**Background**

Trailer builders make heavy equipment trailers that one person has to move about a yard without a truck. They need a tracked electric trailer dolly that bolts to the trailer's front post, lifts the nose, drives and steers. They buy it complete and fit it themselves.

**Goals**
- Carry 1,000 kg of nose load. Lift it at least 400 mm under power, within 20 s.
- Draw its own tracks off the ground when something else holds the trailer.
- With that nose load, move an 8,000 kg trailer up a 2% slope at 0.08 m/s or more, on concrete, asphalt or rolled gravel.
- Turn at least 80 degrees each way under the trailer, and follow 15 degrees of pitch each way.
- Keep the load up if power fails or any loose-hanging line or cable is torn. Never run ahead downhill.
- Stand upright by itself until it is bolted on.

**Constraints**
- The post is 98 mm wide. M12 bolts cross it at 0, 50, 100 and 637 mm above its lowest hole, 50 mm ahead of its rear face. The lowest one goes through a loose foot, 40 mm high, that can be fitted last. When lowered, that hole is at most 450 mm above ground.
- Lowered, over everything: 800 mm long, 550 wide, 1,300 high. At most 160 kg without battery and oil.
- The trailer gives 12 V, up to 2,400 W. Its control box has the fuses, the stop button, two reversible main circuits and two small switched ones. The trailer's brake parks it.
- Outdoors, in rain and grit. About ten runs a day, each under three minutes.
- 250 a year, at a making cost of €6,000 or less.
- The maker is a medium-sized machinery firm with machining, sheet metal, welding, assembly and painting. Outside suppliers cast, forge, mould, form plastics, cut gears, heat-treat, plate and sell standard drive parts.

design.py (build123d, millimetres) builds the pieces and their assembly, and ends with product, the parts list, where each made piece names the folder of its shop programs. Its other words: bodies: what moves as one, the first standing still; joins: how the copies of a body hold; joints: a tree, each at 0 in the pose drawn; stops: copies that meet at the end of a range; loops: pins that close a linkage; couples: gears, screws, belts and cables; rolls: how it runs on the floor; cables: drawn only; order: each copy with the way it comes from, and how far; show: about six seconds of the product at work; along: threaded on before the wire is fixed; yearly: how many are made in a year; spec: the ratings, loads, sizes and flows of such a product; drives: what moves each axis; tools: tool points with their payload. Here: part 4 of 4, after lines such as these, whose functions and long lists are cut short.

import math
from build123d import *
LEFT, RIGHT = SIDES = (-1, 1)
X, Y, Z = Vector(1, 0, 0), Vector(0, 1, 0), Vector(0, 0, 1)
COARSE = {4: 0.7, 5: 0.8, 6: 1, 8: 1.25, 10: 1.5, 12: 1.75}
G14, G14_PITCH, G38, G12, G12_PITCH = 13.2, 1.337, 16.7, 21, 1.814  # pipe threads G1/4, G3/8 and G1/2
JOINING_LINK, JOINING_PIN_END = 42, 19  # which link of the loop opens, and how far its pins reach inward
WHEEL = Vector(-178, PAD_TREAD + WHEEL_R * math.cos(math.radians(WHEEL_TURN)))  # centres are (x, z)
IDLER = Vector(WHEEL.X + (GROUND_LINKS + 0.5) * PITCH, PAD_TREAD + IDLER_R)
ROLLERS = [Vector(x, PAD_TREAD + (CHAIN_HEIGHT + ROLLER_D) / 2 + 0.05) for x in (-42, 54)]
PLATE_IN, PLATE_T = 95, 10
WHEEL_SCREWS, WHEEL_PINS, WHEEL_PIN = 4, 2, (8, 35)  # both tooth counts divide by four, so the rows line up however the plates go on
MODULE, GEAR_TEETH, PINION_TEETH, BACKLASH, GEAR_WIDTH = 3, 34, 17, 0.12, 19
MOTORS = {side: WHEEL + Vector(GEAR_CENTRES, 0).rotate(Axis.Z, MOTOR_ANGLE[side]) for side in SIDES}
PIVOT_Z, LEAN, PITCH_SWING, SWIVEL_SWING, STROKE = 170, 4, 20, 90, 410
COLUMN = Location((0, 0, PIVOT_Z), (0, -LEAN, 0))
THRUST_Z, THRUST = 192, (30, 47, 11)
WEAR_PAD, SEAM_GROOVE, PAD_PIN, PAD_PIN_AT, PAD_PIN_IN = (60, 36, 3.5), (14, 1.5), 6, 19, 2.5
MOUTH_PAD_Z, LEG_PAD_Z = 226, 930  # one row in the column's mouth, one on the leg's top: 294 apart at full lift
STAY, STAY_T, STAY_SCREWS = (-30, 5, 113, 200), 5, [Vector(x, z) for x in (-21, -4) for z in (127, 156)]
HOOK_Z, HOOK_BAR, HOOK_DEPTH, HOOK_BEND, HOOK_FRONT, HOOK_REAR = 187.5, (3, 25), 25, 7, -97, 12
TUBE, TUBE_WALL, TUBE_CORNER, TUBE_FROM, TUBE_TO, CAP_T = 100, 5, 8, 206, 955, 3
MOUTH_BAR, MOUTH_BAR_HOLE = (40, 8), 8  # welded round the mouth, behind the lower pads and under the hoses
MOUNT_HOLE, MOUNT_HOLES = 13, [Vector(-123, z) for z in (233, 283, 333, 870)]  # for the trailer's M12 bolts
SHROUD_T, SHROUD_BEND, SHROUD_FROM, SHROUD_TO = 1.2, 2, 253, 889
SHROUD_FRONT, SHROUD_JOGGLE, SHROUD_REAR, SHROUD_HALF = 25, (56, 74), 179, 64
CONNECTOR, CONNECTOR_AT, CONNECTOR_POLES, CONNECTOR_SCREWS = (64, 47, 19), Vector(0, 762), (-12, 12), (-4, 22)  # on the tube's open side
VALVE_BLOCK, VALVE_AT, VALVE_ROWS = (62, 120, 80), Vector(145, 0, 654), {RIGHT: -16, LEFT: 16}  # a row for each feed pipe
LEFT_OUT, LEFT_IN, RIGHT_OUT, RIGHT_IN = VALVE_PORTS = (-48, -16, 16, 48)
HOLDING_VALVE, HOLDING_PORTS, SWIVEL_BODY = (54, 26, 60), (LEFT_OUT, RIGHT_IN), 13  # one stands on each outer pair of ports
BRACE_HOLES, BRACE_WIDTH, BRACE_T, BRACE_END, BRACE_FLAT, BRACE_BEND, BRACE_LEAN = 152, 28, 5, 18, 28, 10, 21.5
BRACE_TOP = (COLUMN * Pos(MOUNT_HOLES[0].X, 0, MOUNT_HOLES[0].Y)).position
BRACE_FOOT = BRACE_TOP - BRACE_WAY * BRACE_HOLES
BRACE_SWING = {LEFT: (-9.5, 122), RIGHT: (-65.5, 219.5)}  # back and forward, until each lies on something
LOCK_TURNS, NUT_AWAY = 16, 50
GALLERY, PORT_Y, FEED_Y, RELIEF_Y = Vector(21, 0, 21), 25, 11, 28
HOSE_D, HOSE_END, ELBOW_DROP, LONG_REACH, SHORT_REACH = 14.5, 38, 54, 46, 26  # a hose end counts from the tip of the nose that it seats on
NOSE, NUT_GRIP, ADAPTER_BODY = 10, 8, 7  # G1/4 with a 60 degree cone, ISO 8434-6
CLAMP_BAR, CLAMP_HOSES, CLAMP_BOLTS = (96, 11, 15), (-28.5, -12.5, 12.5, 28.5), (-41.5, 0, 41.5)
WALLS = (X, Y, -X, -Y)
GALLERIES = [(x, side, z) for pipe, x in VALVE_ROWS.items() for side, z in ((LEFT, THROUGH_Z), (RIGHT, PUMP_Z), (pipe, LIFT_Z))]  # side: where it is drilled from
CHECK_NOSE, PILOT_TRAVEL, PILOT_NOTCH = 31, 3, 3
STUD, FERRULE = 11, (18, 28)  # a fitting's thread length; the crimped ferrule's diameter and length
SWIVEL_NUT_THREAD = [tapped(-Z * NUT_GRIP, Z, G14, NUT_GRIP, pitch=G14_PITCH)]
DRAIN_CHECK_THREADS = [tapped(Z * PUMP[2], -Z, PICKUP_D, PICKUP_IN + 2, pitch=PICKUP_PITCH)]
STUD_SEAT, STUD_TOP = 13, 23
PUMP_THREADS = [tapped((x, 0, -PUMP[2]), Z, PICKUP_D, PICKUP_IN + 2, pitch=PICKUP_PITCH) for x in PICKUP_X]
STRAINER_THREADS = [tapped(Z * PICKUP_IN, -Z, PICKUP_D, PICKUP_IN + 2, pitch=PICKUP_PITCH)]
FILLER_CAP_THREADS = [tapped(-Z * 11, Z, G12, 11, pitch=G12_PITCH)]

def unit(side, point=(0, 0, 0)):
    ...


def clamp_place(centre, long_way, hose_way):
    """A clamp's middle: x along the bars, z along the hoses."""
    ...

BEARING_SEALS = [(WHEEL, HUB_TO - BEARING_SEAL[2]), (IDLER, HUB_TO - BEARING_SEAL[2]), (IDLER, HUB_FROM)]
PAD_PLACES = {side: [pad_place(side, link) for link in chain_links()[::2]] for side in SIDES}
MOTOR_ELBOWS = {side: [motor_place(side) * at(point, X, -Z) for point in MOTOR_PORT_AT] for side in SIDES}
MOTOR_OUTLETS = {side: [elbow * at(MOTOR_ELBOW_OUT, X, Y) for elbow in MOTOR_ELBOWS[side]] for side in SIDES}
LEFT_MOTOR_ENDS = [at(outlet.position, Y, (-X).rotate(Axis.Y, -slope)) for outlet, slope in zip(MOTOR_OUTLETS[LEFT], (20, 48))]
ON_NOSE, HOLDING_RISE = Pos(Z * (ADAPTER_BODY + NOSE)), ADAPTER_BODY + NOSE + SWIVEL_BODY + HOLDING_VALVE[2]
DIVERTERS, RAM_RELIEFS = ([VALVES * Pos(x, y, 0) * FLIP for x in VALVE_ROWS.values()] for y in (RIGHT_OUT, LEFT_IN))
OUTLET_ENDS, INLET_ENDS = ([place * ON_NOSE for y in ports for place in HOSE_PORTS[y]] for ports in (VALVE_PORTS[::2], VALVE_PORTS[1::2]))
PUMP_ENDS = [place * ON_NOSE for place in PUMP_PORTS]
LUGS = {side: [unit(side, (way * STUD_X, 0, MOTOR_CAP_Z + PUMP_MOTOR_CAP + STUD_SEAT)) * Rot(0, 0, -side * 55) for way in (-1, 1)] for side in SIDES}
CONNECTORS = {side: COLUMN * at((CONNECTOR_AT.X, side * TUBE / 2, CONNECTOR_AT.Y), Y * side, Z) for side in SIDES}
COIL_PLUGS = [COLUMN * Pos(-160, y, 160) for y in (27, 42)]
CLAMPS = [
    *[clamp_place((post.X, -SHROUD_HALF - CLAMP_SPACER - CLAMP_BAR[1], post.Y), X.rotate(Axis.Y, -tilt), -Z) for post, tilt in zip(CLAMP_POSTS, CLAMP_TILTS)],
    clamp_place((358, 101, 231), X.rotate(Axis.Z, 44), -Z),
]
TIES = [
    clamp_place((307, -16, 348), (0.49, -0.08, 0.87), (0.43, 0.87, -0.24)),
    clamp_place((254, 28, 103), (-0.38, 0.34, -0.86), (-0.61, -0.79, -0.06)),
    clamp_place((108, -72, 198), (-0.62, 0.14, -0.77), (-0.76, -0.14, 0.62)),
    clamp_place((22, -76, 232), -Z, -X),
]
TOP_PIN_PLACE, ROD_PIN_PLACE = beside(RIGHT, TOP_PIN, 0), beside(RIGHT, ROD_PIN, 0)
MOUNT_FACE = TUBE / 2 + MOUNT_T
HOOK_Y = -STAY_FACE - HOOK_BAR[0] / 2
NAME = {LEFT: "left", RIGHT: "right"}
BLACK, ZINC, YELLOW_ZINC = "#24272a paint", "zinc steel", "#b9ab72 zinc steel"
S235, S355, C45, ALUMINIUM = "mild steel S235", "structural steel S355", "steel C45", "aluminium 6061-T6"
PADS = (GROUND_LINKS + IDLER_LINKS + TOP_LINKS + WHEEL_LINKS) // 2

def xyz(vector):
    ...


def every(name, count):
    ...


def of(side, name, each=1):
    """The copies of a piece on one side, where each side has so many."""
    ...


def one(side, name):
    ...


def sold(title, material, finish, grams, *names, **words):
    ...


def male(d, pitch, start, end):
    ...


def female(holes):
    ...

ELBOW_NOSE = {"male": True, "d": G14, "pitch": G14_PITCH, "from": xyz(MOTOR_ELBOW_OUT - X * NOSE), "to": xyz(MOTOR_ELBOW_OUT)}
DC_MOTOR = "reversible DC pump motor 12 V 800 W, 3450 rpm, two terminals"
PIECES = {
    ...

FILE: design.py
    **sold("adapter G1/4 to G1/4 cone, 400 bar", "steel", ZINC, 32, "Port adapter", threads=[male(G14, G14_PITCH, 0, -STUD), male(G14, G14_PITCH, ADAPTER_BODY, ADAPTER_BODY + NOSE)]),
    **sold("relief valve cartridge M20x1.5, seated, vented spring, set to 170 bar", "steel", ZINC, 115, "Ram relief", threads=[male(20, 1.5, 0, -10)]),
    **sold("in-line check valve M10x1, opens at 3 bar", "steel", ZINC, 45, "Drain check", threads=[male(10, 1, 0, -7)] + female(DRAIN_CHECK_THREADS)),
    **sold("seated solenoid cartridge valve 3/2, leak-free, M20x1.5, 250 bar, coil 12 V 18 W", "steel", "blackened steel", 280, "Diverter", threads=[male(20, 1.5, 0, -10)]),
    **sold("sealing plug M8x1, 350 bar", "steel", "blackened steel", 2, "Sealing plug", threads=[male(8, 1, 0, -6)]),
    **sold("pilot-operated check valve cartridge M20x1.5, 250 bar", "steel", ZINC, 75, "Pilot check", threads=[male(20, 1.5, 0, -10)]),
    **sold("relief valve cartridge M10x1, set to 160 bar", "steel", ZINC, 30, "Relief valve", threads=[male(10, 1, 0, -7)]),
    **sold("reversible gear pump 0.75 cm3, 200 bar, with suction checks and a 17 mm spigot", "aluminium", "aluminium", 420, "Gear pump", threads=female(PUMP_THREADS)),
    **sold("Oldham pump coupler 16 x 24, crossed slots", "hardened steel", "steel", 30, "Coupler"),
    **sold(DC_MOTOR, "steel", BLACK, 2500, "Pump motor"),
    **sold(DC_MOTOR, "aluminium", "aluminium", 180, "Pump motor cap"),
    **sold(DC_MOTOR, "brass", "#cdbf9a brass", 10, "Motor terminal", threads=[male(6, COARSE[6], STUD_SEAT, STUD_TOP)]),
    **sold("suction strainer 26 mm, M10x1", "PA6", "white plastic", 5, "Strainer", threads=female(STRAINER_THREADS)),
    **sold("weld-in filler elbow G1/2", S235, BLACK, 90, "Filler neck", threads=[male(G12, G12_PITCH, 0, -11)]),
    **sold("breather cap G1/2", "PA6", "#d22a26 plastic", 7, "Filler cap", threads=female(FILLER_CAP_THREADS)),
    **sold("crimped hose end DN6, straight, G1/4 swivel nut, 400 bar", "steel", ZINC, 50, "Straight hose end", threads=female(SWIVEL_NUT_THREAD)),
    **sold("crimped hose end DN6, 90 degrees, long, G1/4 swivel nut, 400 bar", "steel", "#d8d2bd zinc steel", 75, "Long hose elbow", threads=female(SWIVEL_NUT_THREAD)),
    **sold("crimped hose end DN6, 90 degrees, short, G1/4 swivel nut, 400 bar", "steel", "#d8d2bd zinc steel", 65, "Short hose elbow", threads=female(SWIVEL_NUT_THREAD)),
    **sold("adjustable elbow G3/8 to G1/4, 350 bar", "steel", "#d8d2bd zinc steel", 95, "Motor elbow", threads=[male(G38, G14_PITCH, 0, -STUD), ELBOW_NOSE]),
    **sold("cable tie 4.8 x 200, nylon", "PA6", "black plastic", 1.2, "Cable tie", flexible=True),
    **sold("bare ring terminal 25 mm2, M6", "copper", "tin", 10, "Cable lug"),
    **sold("battery connector, 2 poles, 120 A, keyed, for 25 mm2, with steel sleeves in its screw holes", "PC", "black plastic", 75, "Power connector"),
    **sold("sealed cable plug, 2 poles, 10 A, keyed", "PA6", "black plastic", 8, "Coil plug"),
}

UPWARD, REARWARD = Z.rotate(Axis.Y, -LEAN), X.rotate(Axis.Y, -LEAN)  # the column's own directions
BOTTOM_STOP, TOP_STOP = LEAN - PITCH_SWING, LEAN + PITCH_SWING
UNLOCKED = {f"{NAME[s]} lock bolt": 360 * LOCK_TURNS for s in SIDES}
NUTS_OFF = {f"{NAME[s]} lock nut": NUT_AWAY for s in SIDES}
UNBRACED = {"left brace": BRACE_SWING[LEFT][1], "right brace": 180 + BRACE_LEAN}  # one lies on its motor, one hangs plumb
BODIES, JOINS, JOINTS, STOPS, COUPLES, DRIVES = {"carrier": []}, [], [], [], [], []


def hinge(name, centre, side, copies, **words):
    """A body of its own that turns on the carrier; a positive turn rolls forward."""
    BODIES[name] = copies
    JOINTS.append({"name": name, "type": "hinge", "on": "carrier", "moves": name, "at": xyz((centre.X, side * PLATE_IN, centre.Y)), "axis": [0, -1, 0], **words})


def join(kind, piece, *others):
    JOINS.extend([other, piece, kind] for other in others)


BODIES["pivot"] = ["Pivot tube-1", *every("Stop arm", 2), *every("Pivot bush", 2), "Spindle-1", "Stop sector-1", "Thrust shaft washer-1", "Thrust balls-1", "Spindle washer-1", "Spindle screw-1"]
BODIES["leg"] = [
    "Leg-1", "Leg cap-1", "Swivel housing-1", "Thrust housing washer-1", "Hose stay-1", "Hose hook-1", "Rod pin-1", *every("Wear pad", 4), *every("Pad shim", 4), *every("Pad pin", 8),
    *[copy for name in ("Swivel bush", "Leg screw", "Leg lug", "Rod pin circlip") for copy in every(name, 2)], *every("Stay screw", len(STAY_SCREWS)),
    *every("Clamp bar", 6)[4:], *every("Clamp bolt", 7)[4:], *every("Clamp nut", 7)[4:], *every("Cable tie", len(TIES)),  # these hang on the hoses alone
]
BODIES["rod"] = ["Cylinder rod-1"]
COLUMN_COUNTS = {
    1: ("Column tube", "Column cap", "Peg", "Wire lock pin", "Cylinder barrel", "Ram elbow", "Top pin", "Rear shroud", "Shroud side", "Valve block",
        "Left pump bracket", "Right pump bracket", "Short tank shell", "Long tank shell"),
    2: ("Mounting plate", "Cylinder ear", "Bracket angle", "Top pin circlip", "Power connector", "Pump O-ring", "Diverter", "Ram relief", "Ram O-ring", "Coil plug", "Manifold", "Gear pump",
        "Drain check", "Coupler", "Pump motor", "Pump motor cap", "Manifold O-ring", "Tank lid", "Tank gasket", "Tank flange", "Tank bottom", "Filler neck", "Filler cap",
        "Clamp spacer", "Clamp post bolt", "Mouth bar", "Mouth side bar", "Counterbalance valve", "Warning sign"),
    3: ("Short pickup", "Long pickup"),
    4: ("Valve block screw", "Bracket screw", "Manifold screw", "Pilot check", "Relief valve", "Pump screw", "Tie bolt", "Cable lug", "Terminal nut", "Strainer", "Long hose elbow", "Clamp bar",
        "Clamp bolt", "Clamp nut", "Motor terminal", "Bracket washer", "Connector washer", "Connector screw", "Port O-ring", "Swivel adapter", "Sign screw"),
    6: ("Shroud screw", "Shroud washer"),
    8: ("Lid screw", "Tank screw", "Sealing plug", "Straight hose end", "Pad screw"),
    16: ("Port adapter",),
}
BODIES["column"] = [copy for count, names in COLUMN_COUNTS.items() for name in names for copy in every(name, count)] + every("Wear pad", 8)[4:] + every("Pad shim", 8)[4:]

# Pitch and swivel are passive. The braces hold both until the trailer is bolted on by the three upper holes of each mounting plate; then the
# lock bolts and their loose nuts come off, and free the lowest holes. From there on the trailer holds the column upright, and the
# tracks follow the ground and steer under it by their difference in speed; here the carrier stands and the column moves
FREED = {"after": UNLOCKED | UNBRACED}
JOINTS += [
    {"name": "pitch", "type": "hinge", "on": "carrier", "moves": "pivot", "at": [0, 0, PIVOT_Z], "axis": [0, 1, 0], "range": [BOTTOM_STOP, TOP_STOP], "holds_by": "load", **FREED},
    {"name": "swivel", "type": "hinge", "on": "pivot", "moves": "leg", "at": xyz(Z * PIVOT_Z + UPWARD * THRUST_Z), "axis": xyz(UPWARD), "range": [-SWIVEL_SWING, SWIVEL_SWING], "holds_by": "load", **FREED},
    {"name": "lift", "type": "slide", "on": "leg", "moves": "column", "at": xyz(Z * PIVOT_Z + UPWARD * LEG_PAD_Z), "axis": xyz(UPWARD), "range": [0, STROKE], **FREED},
    {"name": "ram", "type": "slide", "on": "column", "moves": "rod", "at": xyz(ROD_PIN_PLACE.position), "axis": xyz(-UPWARD), "range": [0, STROKE], **FREED},
]
# On one end of the tracks the load presses each arm onto its lug with 13 kN: 67 MPa on their faces.
STOPS += [{"joint": "pitch", "at": end, "between": ["Stop arm-1", lug]} for end, lug in zip((BOTTOM_STOP, TOP_STOP), of(LEFT, "Stop lug", 2))]
STOPS += [{"joint": "swivel", "at": end, "between": ["Swivel housing-1", "Stop sector-1"]} for end in (-SWIVEL_SWING, SWIVEL_SWING)]
STOPS += [{"joint": "lift", "at": end, "between": ["Cylinder barrel-1", "Cylinder rod-1"]} for end in (0, STROKE)]
# A pump gives 2.45 L/min; peak is at the relief valves' 160 bar. Lift: 12.6 cm2, 95 % efficient, rated at 120 bar.
# Tracks: 125 cm3 through 2 : 1, 82 % efficient, rated at 100 bar. Oil that returns to a pump passes a counterbalance valve, which holds 170 bar
# until the pump's pressure opens it, so no load runs ahead: the rated 14 kN (111 bar) comes down at 13 bar and the empty column at 36,
# both at the pump's 53 mm/s; the tracks need 34 bar unloaded, and 14 while they hold back their rated pull.
# The lift has no friction brake: these valves, the pilot checks and the seated diverters shut its oil in
DRIVES.append({"joint": "lift", "by": ["Cylinder barrel-1", "Cylinder rod-1"], "rated": 14000, "peak": 19000, "speed": 32, "brake": True})

for s in SIDES:
    side, plate = NAME[s], f"{NAME[s].title()} track plate-1"
    roller_rings, spacers = of(s, "Roller bearing outer", 4), of(s, "Sprocket spacer", 2)
    cups, seals = of(s, "Hub bearing outer", 4), of(s, "Bearing seal", len(BEARING_SEALS))
    in_wheel, in_idler = cups[:2] + seals[:1], cups[2:] + seals[1:]
    drive_wheel, chain, wheel_pins = of(s, "Drive sprocket", 2)[0], one(s, "Slat chain"), of(s, "Wheel pin", WHEEL_PINS)
    hinge(f"{side} track", WHEEL, s, [one(s, "Gear hub"), *of(s, "Drive sprocket", 2), spacers[0], *of(s, "Wheel screw", WHEEL_SCREWS), *wheel_pins, *in_wheel])
    hinge(f"{side} idler", IDLER, s, [one(s, "Idler hub"), *of(s, "Idler sprocket", 2), spacers[1], *of(s, "Idler screw", WHEEL_SCREWS), *in_idler])
    hinge(f"{side} motor", MOTORS[s], s, [one(s, name) for name in ("Track motor shaft", "Pinion", "Pinion washer", "Pinion screw", "Pinion bearing needles")])
    COUPLES.append({"follows": f"{side} motor", "drive": f"{side} track", "ratio": -GEAR_TEETH / PINION_TEETH, "between": [one(s, "Pinion"), one(s, "Gear hub")]})
    for row in zip(of(s, "Idler sprocket", 2), of(s, "Drive sprocket", 2)):
        COUPLES.append({"follows": f"{side} idler", "drive": f"{side} track", "between": list(row), "belt": chain})
    for k, (roller, centre) in enumerate(zip(of(s, "Road roller", 2), ROLLERS)):
        hinge(f"{side} roller {k + 1}", centre, s, [roller, *roller_rings[2 * k:2 * k + 2]])
        # The chain does not wrap a road roller, which only rolls on the edges of its plates
        COUPLES.append({"follows": f"{side} roller {k + 1}", "drive": f"{side} track", "between": [roller, drive_wheel], "belt": chain})
        join("press", roller, *roller_rings[2 * k:2 * k + 2])
    # The valves stop a track, but an orbital motor creeps: on a slope the trailer's own brake parks it.
    DRIVES.append({"joint": f"{side} track", "by": [one(s, "Track motor"), one(s, "Track motor shaft")], "rated": 325, "peak": 520, "speed": 53, "brake": False})

    BODIES[f"{side} lock bolt"], BODIES[f"{side} lock nut"] = [one(s, "Lock bolt")], [one(s, "Lock nut")]
    JOINTS.append({"name": f"{side} lock nut", "type": "slide", "on": "column", "moves": f"{side} lock nut", "at": xyz(BRACE_TOP + Y * s * TUBE / 2), "axis": xyz(-REARWARD),
                   "range": [0, NUT_AWAY], "comes_out": True, "after": UNLOCKED})
    JOINTS.append({"name": f"{side} lock bolt", "type": "screw", "on": f"{side} lock nut", "moves": f"{side} lock bolt", "at": xyz(BRACE_TOP + Y * s * MOUNT_FACE), "axis": [0, s, 0],
                   "pitch": COARSE[12], "range": [0, 360 * LOCK_TURNS], "comes_out": True})
    hinge(f"{side} brace", Vector(BRACE_FOOT.X, BRACE_FOOT.Z), s, [one(s, "Brace")], range=list(BRACE_SWING[s]), holds_by=[one(s, "Lock bolt"), one(s, "Brace")], after=UNLOCKED)

    BODIES[f"{side} pilot piston"] = [one(s, "Pilot piston")]
    JOINTS.append({"name": f"{side} pilot piston", "type": "slide", "on": "column", "moves": f"{side} pilot piston", "at": xyz(unit(s, GALLERY).position), "axis": [0, 1, 0],
                   "range": [-PILOT_TRAVEL, PILOT_TRAVEL], "holds_by": "load"})
    STOPS += [{"joint": f"{side} pilot piston", "at": way * PILOT_TRAVEL, "between": [one(s, "Pilot piston"), check]} for way, check in zip(SIDES, of(s, "Pilot check", 2))]

    # Welds are MAG fillets; the tanks' seams and the shroud's butt seam are TIG, and the clamps' spacers are projection welded.
    join("weld", plate, "Crossmember-1", of(s, "Jack lug", 2)[0], *of(s, "Stop lug", 2))
    join("weld", one(s, "Outer plate"), of(s, "Jack lug", 2)[1])
    join("weld", "Leg-1", one(s, "Leg lug"))
    join("weld", "Column tube-1", one(s, "Mounting plate"), one(s, "Cylinder ear"))
    join("weld", one(s, "Mounting plate"), one(s, "Bracket angle"), one(s, "Mouth side bar"), "Mouth bar-1")
    join("weld", one(s, "Mouth side bar"), "Column tube-1", "Mouth bar-2")
    join("weld", "Short tank shell-1" if s == LEFT else "Long tank shell-1", one(s, "Tank flange"), one(s, "Tank bottom"), one(s, "Filler neck"))
    join("press", one(s, "Gear hub"), *in_wheel)
    for pin in wheel_pins:
        join("press", pin, one(s, "Gear hub"), *of(s, "Drive sprocket", 2))
    join("press", one(s, "Gear case"), one(s, "Hub seal"), one(s, "Pinion bearing cup"))
    join("press", plate, *of(s, "Case dowel", 2))
    join("press", one(s, "Idler hub"), *in_idler)
    join("snap", one(s, "Joining link"), *of(s, "Joining clip", 2))
    for pair in zip(of(s, "Slat", PADS), of(s, "Track pad", PADS)):
        join("overmould", *pair)
join("weld", "Spindle-1", "Pivot tube-1", "Stop sector-1")
join("weld", "Pivot tube-1", *every("Stop arm", 2))
join("weld", "Leg-1", "Swivel housing-1", "Leg cap-1")
join("weld", "Column tube-1", "Column cap-1", "Peg-1", *every("Mouth bar", 2))
join("weld", "Hose stay-1", "Hose hook-1")
join("weld", "Rear shroud-1", "Shroud side-1", *every("Clamp spacer", 2))
join("press", "Pivot tube-1", *every("Pivot bush", 2))
join("press", "Swivel housing-1", *every("Swivel bush", 2))
for k, pin in enumerate(every("Pad pin", 8)):
    join("press", pin, "Leg-1", f"Wear pad-{k // 2 + 1}")
join("press", "Spindle-1", "Thrust shaft washer-1")
for pin, clip in (("Top pin-1", "Top pin circlip"), ("Rod pin-1", "Rod pin circlip")):
    join("snap", pin, *every(clip, 2))
join("linked", "Peg-1", "Wire lock pin-1")


# ---------------------------------------------------------------- order of assembly
def put(copies, way=None, travel=60):
    copies = [copies] if isinstance(copies, str) else copies
    return {"put": copies} if way is None else {"put": copies, "from": xyz(way), "travel": travel}


def carry(copies, *moves):
    return put(copies) | {"path": [xyz(move) for move in moves]}


def group(name, *steps):
    return {"group": name, "steps": list(steps)}


def facing(place):
    return (place * Pos(Z)).position - place.position


def bearing_steps(s, k, kind, sleeve):
    """The two bearings of a hub or roller go in from both ends, with their sleeve between them."""
    first, second = ([of(s, f"{kind} bearing {ring}", 4)[2 * k + end] for ring in ("inner", "outer")] for end in (0, 1))
    return [put(first, -Y * s), put(of(s, sleeve, 2)[k], Y * s), put(second, Y * s)]


def hub_steps(s, k, hub):
    """The hub is packed with grease before its seals go in."""
    seals = of(s, "Bearing seal", len(BEARING_SEALS))[k:2 * k + 1]
    return [put(one(s, hub)), *bearing_steps(s, k, "Hub", "Hub sleeve"), *[put(seal, Y * s * way, 20) for seal, way in zip(seals, (1, -1))]]


def sprocket_steps(s, k, name):
    first, second = of(s, name, 2)
    return [put(first, Y * s), put(of(s, "Sprocket spacer", 2)[k], Y * s), put(second, Y * s)]


def drive_steps(s):
    """Axles, the motor and its pinion on one track plate."""
    out = Y * s
    return [
        put(of(s, "Track axle", 2) + of(s, "Roller axle", 2), out),
        put([one(s, "Wheel axle washer"), one(s, "Slide plate"), *of(s, "Roller axle washer", 4)[::2]], -out, 30),
        put([of(s, "Idler axle washer", 2)[0], *of(s, "Slide washer", 2)], -out, 30),
        put([one(s, "Wheel axle screw"), of(s, "Idler axle screw", 2)[0], *of(s, "Slide screw", 2), *of(s, "Roller axle screw", 4)[::2]], -out, 40),
        put(of(s, "Jack nut", 2)[0], -X, 20), carry(of(s, "Jack screw", 2)[0], -X * 31, -out * 60),
        carry([one(s, "Track motor"), one(s, "Track motor shaft")], -out * 45, Z * 200), put(of(s, "Motor screw", 4), out),
        put(one(s, "Pinion"), out), put(one(s, "Pinion washer"), out), put(one(s, "Pinion screw"), out), put(of(s, "Case dowel", 2), out),
    ]


def chain_steps(s):
    """The pads are screwed onto the open chain, which is laid round the wheels with the idler drawn back.
    Its joining link closes it on the top run, and takes the last pad."""
    side, out, last = NAME[s], Y * s, JOINING_LINK // 2
    ups, screws = [facing(place * Rot(-90, 0, 0)) for place in PAD_PLACES[s]], of(s, "Slat screw", 2 * PADS)
    moulded, fitted = [], []
    for k, (pad, slat, up) in enumerate(zip(of(s, "Track pad", PADS), of(s, "Slat", PADS), ups)):
        moulded.append(group(f"{side} pad {k + 1}", put(slat), put(pad, up, 25)))
        fitted.append([put(f"@{side} pad {k + 1}", up, 35), carry(screws[2 * k:2 * k + 2], -up * 27, out * 100)])
    closing = fitted.pop(last)
    return [
        *moulded, group(f"{side} chain", put(one(s, "Slat chain")), *sum(fitted, [])), put(f"@{side} chain") | {"in_place": "wound"},
        put(one(s, "Middle plate"), ups[last], 40), put(one(s, "Joining link"), out, 70), carry(one(s, "Joining plate"), -out * 5, ups[last] * 40),
        put(of(s, "Joining clip", 2), -ups[last], 20), *closing,
    ]


def track_steps(s):
    side, out = NAME[s], Y * s
    steps = [
        group(f"{side} wheel", *hub_steps(s, 0, "Gear hub")), put(f"@{side} wheel", out, 120),
        group(f"{side} gear case", put(one(s, "Gear case")), put(one(s, "Hub seal"), out, 20), put([one(s, "Pinion bearing cup"), one(s, "Pinion bearing needles")], out, 20)),
        put(f"@{side} gear case", out, 120), put(of(s, "Case screw", 4), out),
        *sprocket_steps(s, 0, "Drive sprocket"), put(of(s, "Wheel pin", WHEEL_PINS), out), put(of(s, "Wheel screw", WHEEL_SCREWS), out),
        group(f"{side} idler", *hub_steps(s, 1, "Idler hub"), *sprocket_steps(s, 1, "Idler sprocket"), put(of(s, "Idler screw", WHEEL_SCREWS), out)), put(f"@{side} idler", out, 120),
    ]
    for k, roller in enumerate(of(s, "Road roller", 2)):
        steps += [group(f"{side} roller {k + 1}", put(roller), *bearing_steps(s, k, "Roller", "Roller sleeve")), put(f"@{side} roller {k + 1}", out, 120)]
    posts = of(s, "Cover post", 3)
    return steps + [
        put(of(s, "Axle spacer", 2) + of(s, "Roller spacer", 2), out), *chain_steps(s),
        group(f"{side} outer plate", put(one(s, "Outer plate")), put(of(s, "Jack lug", 2)[1], out), put(of(s, "Jack nut", 2)[1], -X, 20), put(of(s, "Jack screw", 2)[1], -X, 40),
              put(posts[1:], out), put(of(s, "Post nut", 2), -out)),
        put(f"@{side} outer plate", out),
        put([posts[0], one(s, "Jack collar"), *of(s, "Roller axle washer", 4)[1::2]], out), put(of(s, "Idler axle washer", 2)[1], out),
        put([of(s, "Idler axle screw", 2)[1], *of(s, "Roller axle screw", 4)[1::2]], out),
        put(one(s, "Track cover"), out), put(of(s, "Cover screw", 3), out),
    ]


def power_unit_steps(s):
    side, out, pickups = NAME[s], Y * s, every("Short pickup" if s == LEFT else "Long pickup", 3)
    checks, adapters = of(s, "Pilot check", 2), ADAPTERS[12:14] if s == LEFT else ADAPTERS[14:]
    tank = group(f"{side} tank", put("Short tank shell-1" if s == LEFT else "Long tank shell-1"), put(one(s, "Tank flange"), UPWARD), put(one(s, "Tank bottom"), -UPWARD),
                 put(one(s, "Filler neck"), REARWARD))
    return [
        tank,
        group(f"{side} power unit", put(one(s, "Manifold")), put(one(s, "Pilot piston"), Y, 80), put(checks[0], -Y), put(checks[1], Y), put(of(s, "Relief valve", 2), -UPWARD),
              put(every("Sealing plug", 8)[6 + (s == RIGHT)], REARWARD), put(adapters, REARWARD), put(one(s, "Drain check"), -UPWARD),
              put([one(s, "Pump O-ring"), *of(s, "Port O-ring", 2)], -UPWARD), put(one(s, "Gear pump"), -UPWARD), put(of(s, "Pump screw", 2), -UPWARD), put(one(s, "Coupler"), UPWARD),
              put([one(s, "Pump motor"), one(s, "Pump motor cap"), *of(s, "Motor terminal", 2)], UPWARD), put(of(s, "Tie bolt", 2), UPWARD, 130),
              put(one(s, "Manifold O-ring"), -UPWARD), put(one(s, "Tank lid"), -UPWARD), put(of(s, "Lid screw", 4), UPWARD, 20),
              put(pickups, -UPWARD), put(of(s, "Strainer", 2), -UPWARD), put(one(s, "Tank gasket"), -UPWARD, 300), put(f"@{side} tank", -UPWARD, 300),
              put(of(s, "Tank screw", 4), -UPWARD, 20), put(one(s, "Filler cap"), UPWARD)),
        put(f"{side.title()} pump bracket-1", -REARWARD), put(of(s, "Bracket washer", 2), REARWARD, 30), put(of(s, "Bracket screw", 2), REARWARD, 30),
        put(one(s, "Power connector"), out), put(of(s, "Connector washer", 2), out), put(of(s, "Connector screw", 2), out),
        put(f"@{side} power unit", out, 150), put(of(s, "Manifold screw", 2), -REARWARD),
        put(of(s, "Long hose elbow", 2), REARWARD, 15), put(of(s, "Cable lug", 2), UPWARD, 30), put(of(s, "Terminal nut", 2), UPWARD, 30),
    ]


def clamp_steps(k):
    """The outer bolts shut a clamp on its hoses. The middle bolt of the upper two also holds them to the shroud."""
    out, bars = facing(CLAMPS[k] * Rot(-90, 0, 0)), every("Clamp bar", 6)[2 * k:2 * k + 2]
    bolts, nuts = (every(name, 7)[2 * k:2 * k + 2 + (k == 2)] for name in ("Clamp bolt", "Clamp nut"))
    steps = [group(f"clamp {k + 1}", put(bars[0]), put(bars[1], -out), put(bolts, out), put(nuts, -out))]
    if k == 2:
        return steps + [put("@clamp 3", REARWARD, 150)]
    return steps + [put(f"@clamp {k + 1}", out), put(f"Clamp post bolt-{k + 1}", out)]


def pad_steps(k):
    """A shim and a pad on the leg's top, and a second pair that slides up into the column's mouth.
    There two set screws serve as pins that can be drawn: they stop 1 short of the pad's face, and thread locker holds them."""
    out = WALLS[k].rotate(Axis.Y, -LEAN)
    on_leg = [put(every("Pad pin", 8)[2 * k:2 * k + 2], out, 20), put(f"Pad shim-{k + 1}", out, 20), put(f"Wear pad-{k + 1}", out, 20)]
    way_in = [-UPWARD * (WEAR_PAD[1] + 3), (-REARWARD if k % 2 else Y) * TUBE]
    pair = group(f"mouth pad {k + 1}", put(f"Pad shim-{k + 5}"), put(f"Wear pad-{k + 5}", -out, 20))
    return on_leg, [pair, carry(f"@mouth pad {k + 1}", *way_in), put(every("Pad screw", 8)[2 * k:2 * k + 2], out, 20)]


def holding_steps(k):
    """A counterbalance valve gets its adapters on the bench, and its two swivel nuts take it onto the block."""
    name = f"counterbalance valve {k + 1}"
    return [group(name, put(f"Counterbalance valve-{k + 1}"), put(every("Swivel adapter", 4)[2 * k:2 * k + 2], -UPWARD, 20), put(ADAPTERS[8 + 2 * k:10 + 2 * k], UPWARD, 20)), put(f"@{name}", UPWARD, 20)]


STRAIGHT_ENDS, ADAPTERS = every("Straight hose end", 10), every("Port adapter", 16)
# Drawn back past the mouth's bars and lowered, the shroud bares the valve block and its fittings, and comes off to the rear.
SHROUD_BACK, SHROUD_DROP = TUBE / 2 + MOUTH_BAR[1] + 1 - SHROUD_FRONT, SHROUD_TO - VALVE_AT.Z + 4
# Every screw and nut gets medium thread locker, but for the lock bolts, the jack screws and the terminal nuts. Port threads get sealant.
# The hose ends come crimped on their hoses, and go on with them; only their swivel nuts turn
ORDER = [
    put("Crossmember-1"), put("Left track plate-1", -Y), put("Right track plate-1", Y),
    *[put([of(s, "Jack lug", 2)[0], *of(s, "Stop lug", 2)], -Y * s, 30) for s in SIDES],
    group("pivot", put("Spindle-1"), put("Pivot tube-1", Y, 200), put("Stop arm-1", -Y), put("Stop arm-2", Y), put("Stop sector-1", UPWARD, 150),
          put("Pivot bush-1", -Y), put("Pivot bush-2", Y), put(["Thrust shaft washer-1", "Thrust balls-1", "Thrust housing washer-1"], UPWARD)),
    carry("@pivot", -X * 25, Z * 200), put("Pivot pin-1", -Y, 220), put("Pivot washer-1", Y), put("Pivot screw-1", Y),
    *drive_steps(LEFT), *drive_steps(RIGHT),
    *[step for s in SIDES for step in (put(one(s, "Brace"), Z, 100), put(one(s, "Brace pivot bolt"), -Y * s, 30), put(of(s, "Motor elbow", 2), facing(MOTOR_ELBOWS[s][0]), 20))],
    put("Short hose elbow-1", Y, 15), put("Long hose elbow-5", Y, 15), put(STRAIGHT_ENDS[8:], -Y, 20),
    *[step for s in SIDES for step in (put(f"{NAME[s].title()} hose guard-1", -X), put(of(s, "Guard washer", 2), -Y * s, 25), put(of(s, "Guard screw", 2), -Y * s, 25))],
    *track_steps(LEFT), *track_steps(RIGHT),
    group("hook", put("Hose stay-1"), put("Hose hook-1", -Y)),

    group("leg", put("Leg-1"), put("Swivel housing-1", -UPWARD, 120), put("Leg cap-1", UPWARD, 30), put("Leg lug-1", -Y), put("Leg lug-2", Y), put("Swivel bush-2", -UPWARD, 120), put("Swivel bush-1", -UPWARD),
          put("Leg screw-1", -REARWARD), put("Leg screw-2", REARWARD), put("@hook", -Y), put(every("Stay screw", len(STAY_SCREWS)), -Y), *[step for k in range(4) for step in pad_steps(k)[0]]),
    put("@leg", UPWARD, 140), put("Spindle washer-1", UPWARD, 760), put("Spindle screw-1", UPWARD, 780),  # on a long socket, down the leg
    group("column", put("Column tube-1"), put("Column cap-1", UPWARD), put("Peg-1", Y), put("Mouth bar-1", -REARWARD), put("Mouth bar-2", REARWARD),
          *[put(one(s, name), Y * s) for name in ("Mounting plate", "Cylinder ear", "Bracket angle", "Mouth side bar") for s in SIDES],
          put("Wire lock pin-1") | {"in_place": "opened"}),
    put("@column", UPWARD, 760), *[step for k in range(4) for step in pad_steps(k)[1]],
    *[step for s in SIDES for step in (put(one(s, "Lock bolt"), Y * s), put(one(s, "Lock nut"), -Y * s, 20))],
    *[step for s in SIDES for step in (put(one(s, "Warning sign"), Y * s), put(of(s, "Sign screw", 2), Y * s))],
    group("valves", put("Valve block-1"), *[put(f"Sealing plug-{k + 1}", Y * side) for k, (_, side, _) in enumerate(GALLERIES)],
          put(every("Ram relief", 2), -UPWARD), put(every("Diverter", 2), -UPWARD), put(ADAPTERS[:8], UPWARD), *holding_steps(0), *holding_steps(1),
          put(every("Ram O-ring", 2), -REARWARD)),
    group("cylinder", put(["Cylinder barrel-1", "Cylinder rod-1", "Ram elbow-1"]), put("@valves", REARWARD), put(every("Valve block screw", 4), REARWARD, 80)),
    put("@cylinder", REARWARD, 100), put("Top pin-1", -Y, 140), put("Top pin circlip-1", -Y), put("Top pin circlip-2", Y), put(STRAIGHT_ENDS[:8], UPWARD, 20),
    group("shroud", put("Rear shroud-1"), put(every("Clamp spacer", 2), -Y, 30), put("Shroud side-1", Y)),
    carry("@shroud", REARWARD * SHROUD_BACK, -UPWARD * SHROUD_DROP, REARWARD * 150), *[put(of(s, name, 3), Y * s) for name in ("Shroud washer", "Shroud screw") for s in SIDES],
    put("Rod pin-1", -Y, 120), put("Rod pin circlip-1", -Y, 20), put("Rod pin circlip-2", Y, 20),
    *power_unit_steps(LEFT), *power_unit_steps(RIGHT),
    *[step for k in range(len(CLAMPS)) for step in clamp_steps(k)], put(every("Cable tie", len(TIES))) | {"in_place": "tied"}, put(every("Coil plug", 2), -REARWARD, 200),
]


# ---------------------------------------------------------------- hoses and leads
def mouth(body, place, point, way):
    """Where a hose or lead leaves a fitting: body, point and direction."""
    start = (place * Pos(point)).position
    return body, start, (place * Pos(Vector(point) + way)).position - start


def straight_mouth(body, place):
    return mouth(body, place, Z * HOSE_END, Z)


def elbow_mouth(body, place, reach):
    return mouth(body, place, (ELBOW_DROP, 0, reach), X)


def into(station):
    return station[0], station[1], -station[2]


def via(body, point, way=None):
    """A point on the way, given in the column's frame, or in the floor's on the carrier."""
    return mouth(body, Pos() if body == "carrier" else COLUMN, point, Vector(way)) if way else (body, Vector(point) if body == "carrier" else (COLUMN * Pos(point)).position, None)


def midway(start, end):
    """Where two arcs meet that lead from one station to the next without a kink."""
    (_, p, a), (body, q, b) = start, end
    span = q - p
    reach = span.dot(span) / (span.dot(a + b) + math.sqrt(span.dot(a + b) ** 2 + 2 * max(1 - a.dot(b), 0) * span.dot(span)))
    return body, (p + q + (a - b) * reach) / 2, (span - (a + b) * reach).normalized()


def cable(d, finish, stations):
    """Runs through the stations in arcs."""
    route = []
    for k, (body, point, way) in enumerate(stations):
        way = way or (point - stations[k - 1][1]).normalized() + (stations[k + 1][1] - point).normalized()
        route.append((body, point, way.normalized()))
    for _ in range(3):
        route = [station for pair in zip(route, route[1:]) for station in ((pair[0], midway(*pair)) if pair[0][2].dot(pair[1][2]) < 0.9 else pair[:1])] + route[-1:]
    return {"d": d, "finish": finish, "through": [[body, xyz(point), xyz(way)] for body, point, way in route]}


def hose(*stations):
    return cable(HOSE_D, "#2e2e2e rubber", stations)


def riser(place, y):
    """From a hose end in the shroud. The middle four stand on the block itself, and their hoses rise between the counterbalance valves."""
    return [straight_mouth("column", place * Pos(Z * z)) for z in ((0,) if y in HOLDING_PORTS else (0, HOLDING_RISE))]


def pump_hose(k, *route):
    """From a pump up over the shroud's rim, and down to the valve block."""
    down = riser(INLET_ENDS[k], (LEFT_IN, RIGHT_IN)[k // 2])[::-1]
    return hose(elbow_mouth("column", PUMP_ENDS[k], LONG_REACH), *[via("column", *point) for point in route], *map(into, down))


BETWEEN_CLAMPS = clamp_place((121, -90, 619), (0.95, 0, -0.32), (-0.3, 0, -0.95))
IN_HOOK = clamp_place((-52, HOOK_Y - HOOK_DEPTH / 2, HOOK_Z), X.rotate(Axis.Y, 25), -Z.rotate(Axis.Y, 25))


def track_hose(k, arch, tail, end):
    """One of the four that run side by side from the valve block to the motors; k counts from the front."""

    def tied(place):
        return mouth("leg", place, X * (k - 1.5) * HOSE_D, Z)

    def clamped(body, clamp):
        return [mouth(body, CLAMPS[clamp], (CLAMP_HOSES[k], 0, way * CLAMP_BAR[2] / 2), Z) for way in (-1, 1)]

    return hose(
        *riser(OUTLET_ENDS[k], (LEFT_OUT, RIGHT_OUT)[k // 2]), *[via("column", *point) for point in arch],
        *clamped("column", 0), mouth("column", BETWEEN_CLAMPS, X * CLAMP_HOSES[k], Z), *clamped("column", 1),
        tied(TIES[0]), *clamped("leg", 2), *map(tied, TIES[1:]), tied(IN_HOOK), *[via("carrier", *point) for point in tail], into(end),
    )


def motor_lead(side, k):
    pole = (CONNECTOR[0] / 2, side * CONNECTOR_POLES[k], CONNECTOR[2] / 2)
    return cable(10, "black rubber", [mouth("column", LUGS[side][k], (28, 0, 5), X), into(mouth("column", CONNECTORS[side], pole, X))])


def coil_lead(k, *inside):
    """Up out of the shroud, down the left side, through a loose knot, and down the front to its plug."""
    lane, quarter = 7.5 * k, math.pi / 2
    knot = [via("column", (-150 - 3.75 * turn - lane, -22 - 27 * math.cos(turn * quarter), 667 - 27 * math.sin(turn * quarter)), (-0.09, math.sin(turn * quarter), -math.cos(turn * quarter))) for turn in range(9)]
    return cable(7, "#2e2e2e rubber", [
        mouth("column", DIVERTERS[k], Z * 60, Z), *[via("column", *point) for point in inside],
        via("column", (-10, -68 - lane, 876), (-1, 0, -0.5)), via("column", (-136 - 0.4 * lane, -62 - lane, 798), (-1, 0, -1.3)), via("column", (-153 - lane, -52, 720), (0.03, 0.1, -1)), *knot,
        via("column", (-172 - lane, -24, 570)), via("column", (-160 - 0.8 * lane, 18 + lane, 460)), via("column", (-158, 28 + 1.5 * lane, 320)), into(mouth("column", COIL_PLUGS[k], (0, 0, 0), Z)),
    ])


# Rail: 12 V from the trailer's battery, 100 A a pump motor at most, by 25 mm2 leads. The 125 A fuses, the reversing contactors, the main
# contactor that the pendant's stop button opens, and the coil switch with its 5 A fuse sit in a control box of their own, which plugs in here.
# Each pump motor: two leads to the two-pole connector on the column's side. Each diverter coil (1.5 A): a two-core lead with a plug. There is no sensor.
# Oil: the left pump drives the left track; the right pump drives the right track or, with the coils on, the cylinder.
# All hoses are compact DN6 for 280 bar, which bears a radius of 40; none is laid under 45.
CABLES = [
    pump_hose(0, [(21, -133, 860), (0, 0.14, 1)], [(70, -66, 964), (1, 1, 0)]),
    pump_hose(1, [(25, -162, 860), (0, 0.3, 1)], [(104, -74, 972), (0.73, 0.68, 0.06)]),
    pump_hose(2, [(83, 96, 980), (1, -1, 0)]),
    pump_hose(3, [(99, 111, 982), (1, -1, 0)]),
    track_hose(0, [[(105, -99, 933), (-0.45, -1, 0)], [(77, -132, 829), (0.1, 0.36, -1)]],
               [[(-116, -73, 202), (-0.07, 0, -1)], [(-160, -54, 109), (-1, 0.45, -0.7)], [(-254, -19, 92), (-1, 0.2, 0.16)]], elbow_mouth("carrier", LEFT_MOTOR_ENDS[1], SHORT_REACH)),
    track_hose(1, [[(144, -101, 934), (-0.24, -1, 0)], [(106, -137, 832), (-0.03, 0.37, -1)]],
               [[(-98, -80, 205), (-0.07, 0, -1)], [(-149, -48, 97), (-1, 0.6, -0.55)], [(-256, 7, 92), (-1, 0.2, 0.16)]], elbow_mouth("carrier", LEFT_MOTOR_ENDS[0], LONG_REACH)),
    track_hose(2, [[(127, -50, 948), -Y], [(128, -121, 852), (0, 0.04, -1)]], [[(-86, -58, 265), (-0.53, 0.54, -1)]], straight_mouth("carrier", MOTOR_OUTLETS[RIGHT][0])),
    track_hose(3, [[(166, -52, 950), -Y], [(149, -117, 852), (-0.05, 0.06, -1)]], [], straight_mouth("carrier", MOTOR_OUTLETS[RIGHT][1])),
    *[motor_lead(side, k) for side in SIDES for k in (0, 1)],
    coil_lead(0, [(103, -34, 556), (-0.87, -1, 0.45)], [(59, -41, 657), (-0.1, 0.2, 1)], [(72, -28, 843), (0.2, 0.17, 1)], [(56, -53, 895), (-0.83, -1, 0)]),
    coil_lead(1, [(124, -36, 544), (-1, -0.9, 0.2)], [(67, -51, 652), (-0.1, 0.1, 1)], [(78, -37, 843), (0.2, 0.17, 1)], [(67, -65, 895), (-0.83, -1, 0)]),
]

product = {
    "name": "Tracked trailer jack",
    "yearly": 250,
    "pieces": PIECES,
    "bodies": BODIES,
    "joins": JOINS,
    "joints": JOINTS,
    "stops": STOPS,
    "loops": [{"between": ["rod", "leg"], "at": xyz(ROD_PIN_PLACE.position), "axis": [0, 1, 0]}],
    "couples": COUPLES,
    "drives": DRIVES,
    "tools": [{"on": "Mounting plate-1", "at": xyz((COLUMN * Pos(MOUNT_HOLES[2].X, 0, MOUNT_HOLES[2].Y)).position), "payload_kg": 1000}],
    "rolls": {"along": [-1, 0, 0], "wheels": [[f"{NAME[s]} track", of(s, "Drive sprocket", 2)[0]] for s in SIDES]},
    "cables": CABLES,
    "order": ORDER,
    "show": [
        {"move": UNLOCKED, "seconds": 0.6},
        {"move": UNBRACED | NUTS_OFF, "seconds": 0.6},
        {"move": {"lift": 300, "pitch": LEAN}, "seconds": 1.5},
        {"move": {"roll": 500}, "seconds": 1.5},
        {"move": {"swivel": 40}, "seconds": 0.9},
        {"move": {"swivel": 0, "roll": 0, "lift": 60}, "seconds": 1.4},
    ],
    "spec": {
        "grams": 120000,
        "volts": 12,
        "watts": 2400,  # drawn from the battery by both pump motors at 160 bar
        "flows": [  # the left track's two lines through the valve block and its counterbalance valve
            {"of": "oil", "bar": 160, "in": xyz((start * Pos(Z * (HOSE_END - 2))).position), "out": xyz((end * Pos(Z * (HOSE_END - 2))).position), "bore": 4}
            for start, end in zip(INLET_ENDS[:2], OUTLET_ENDS)
        ],
    },
}
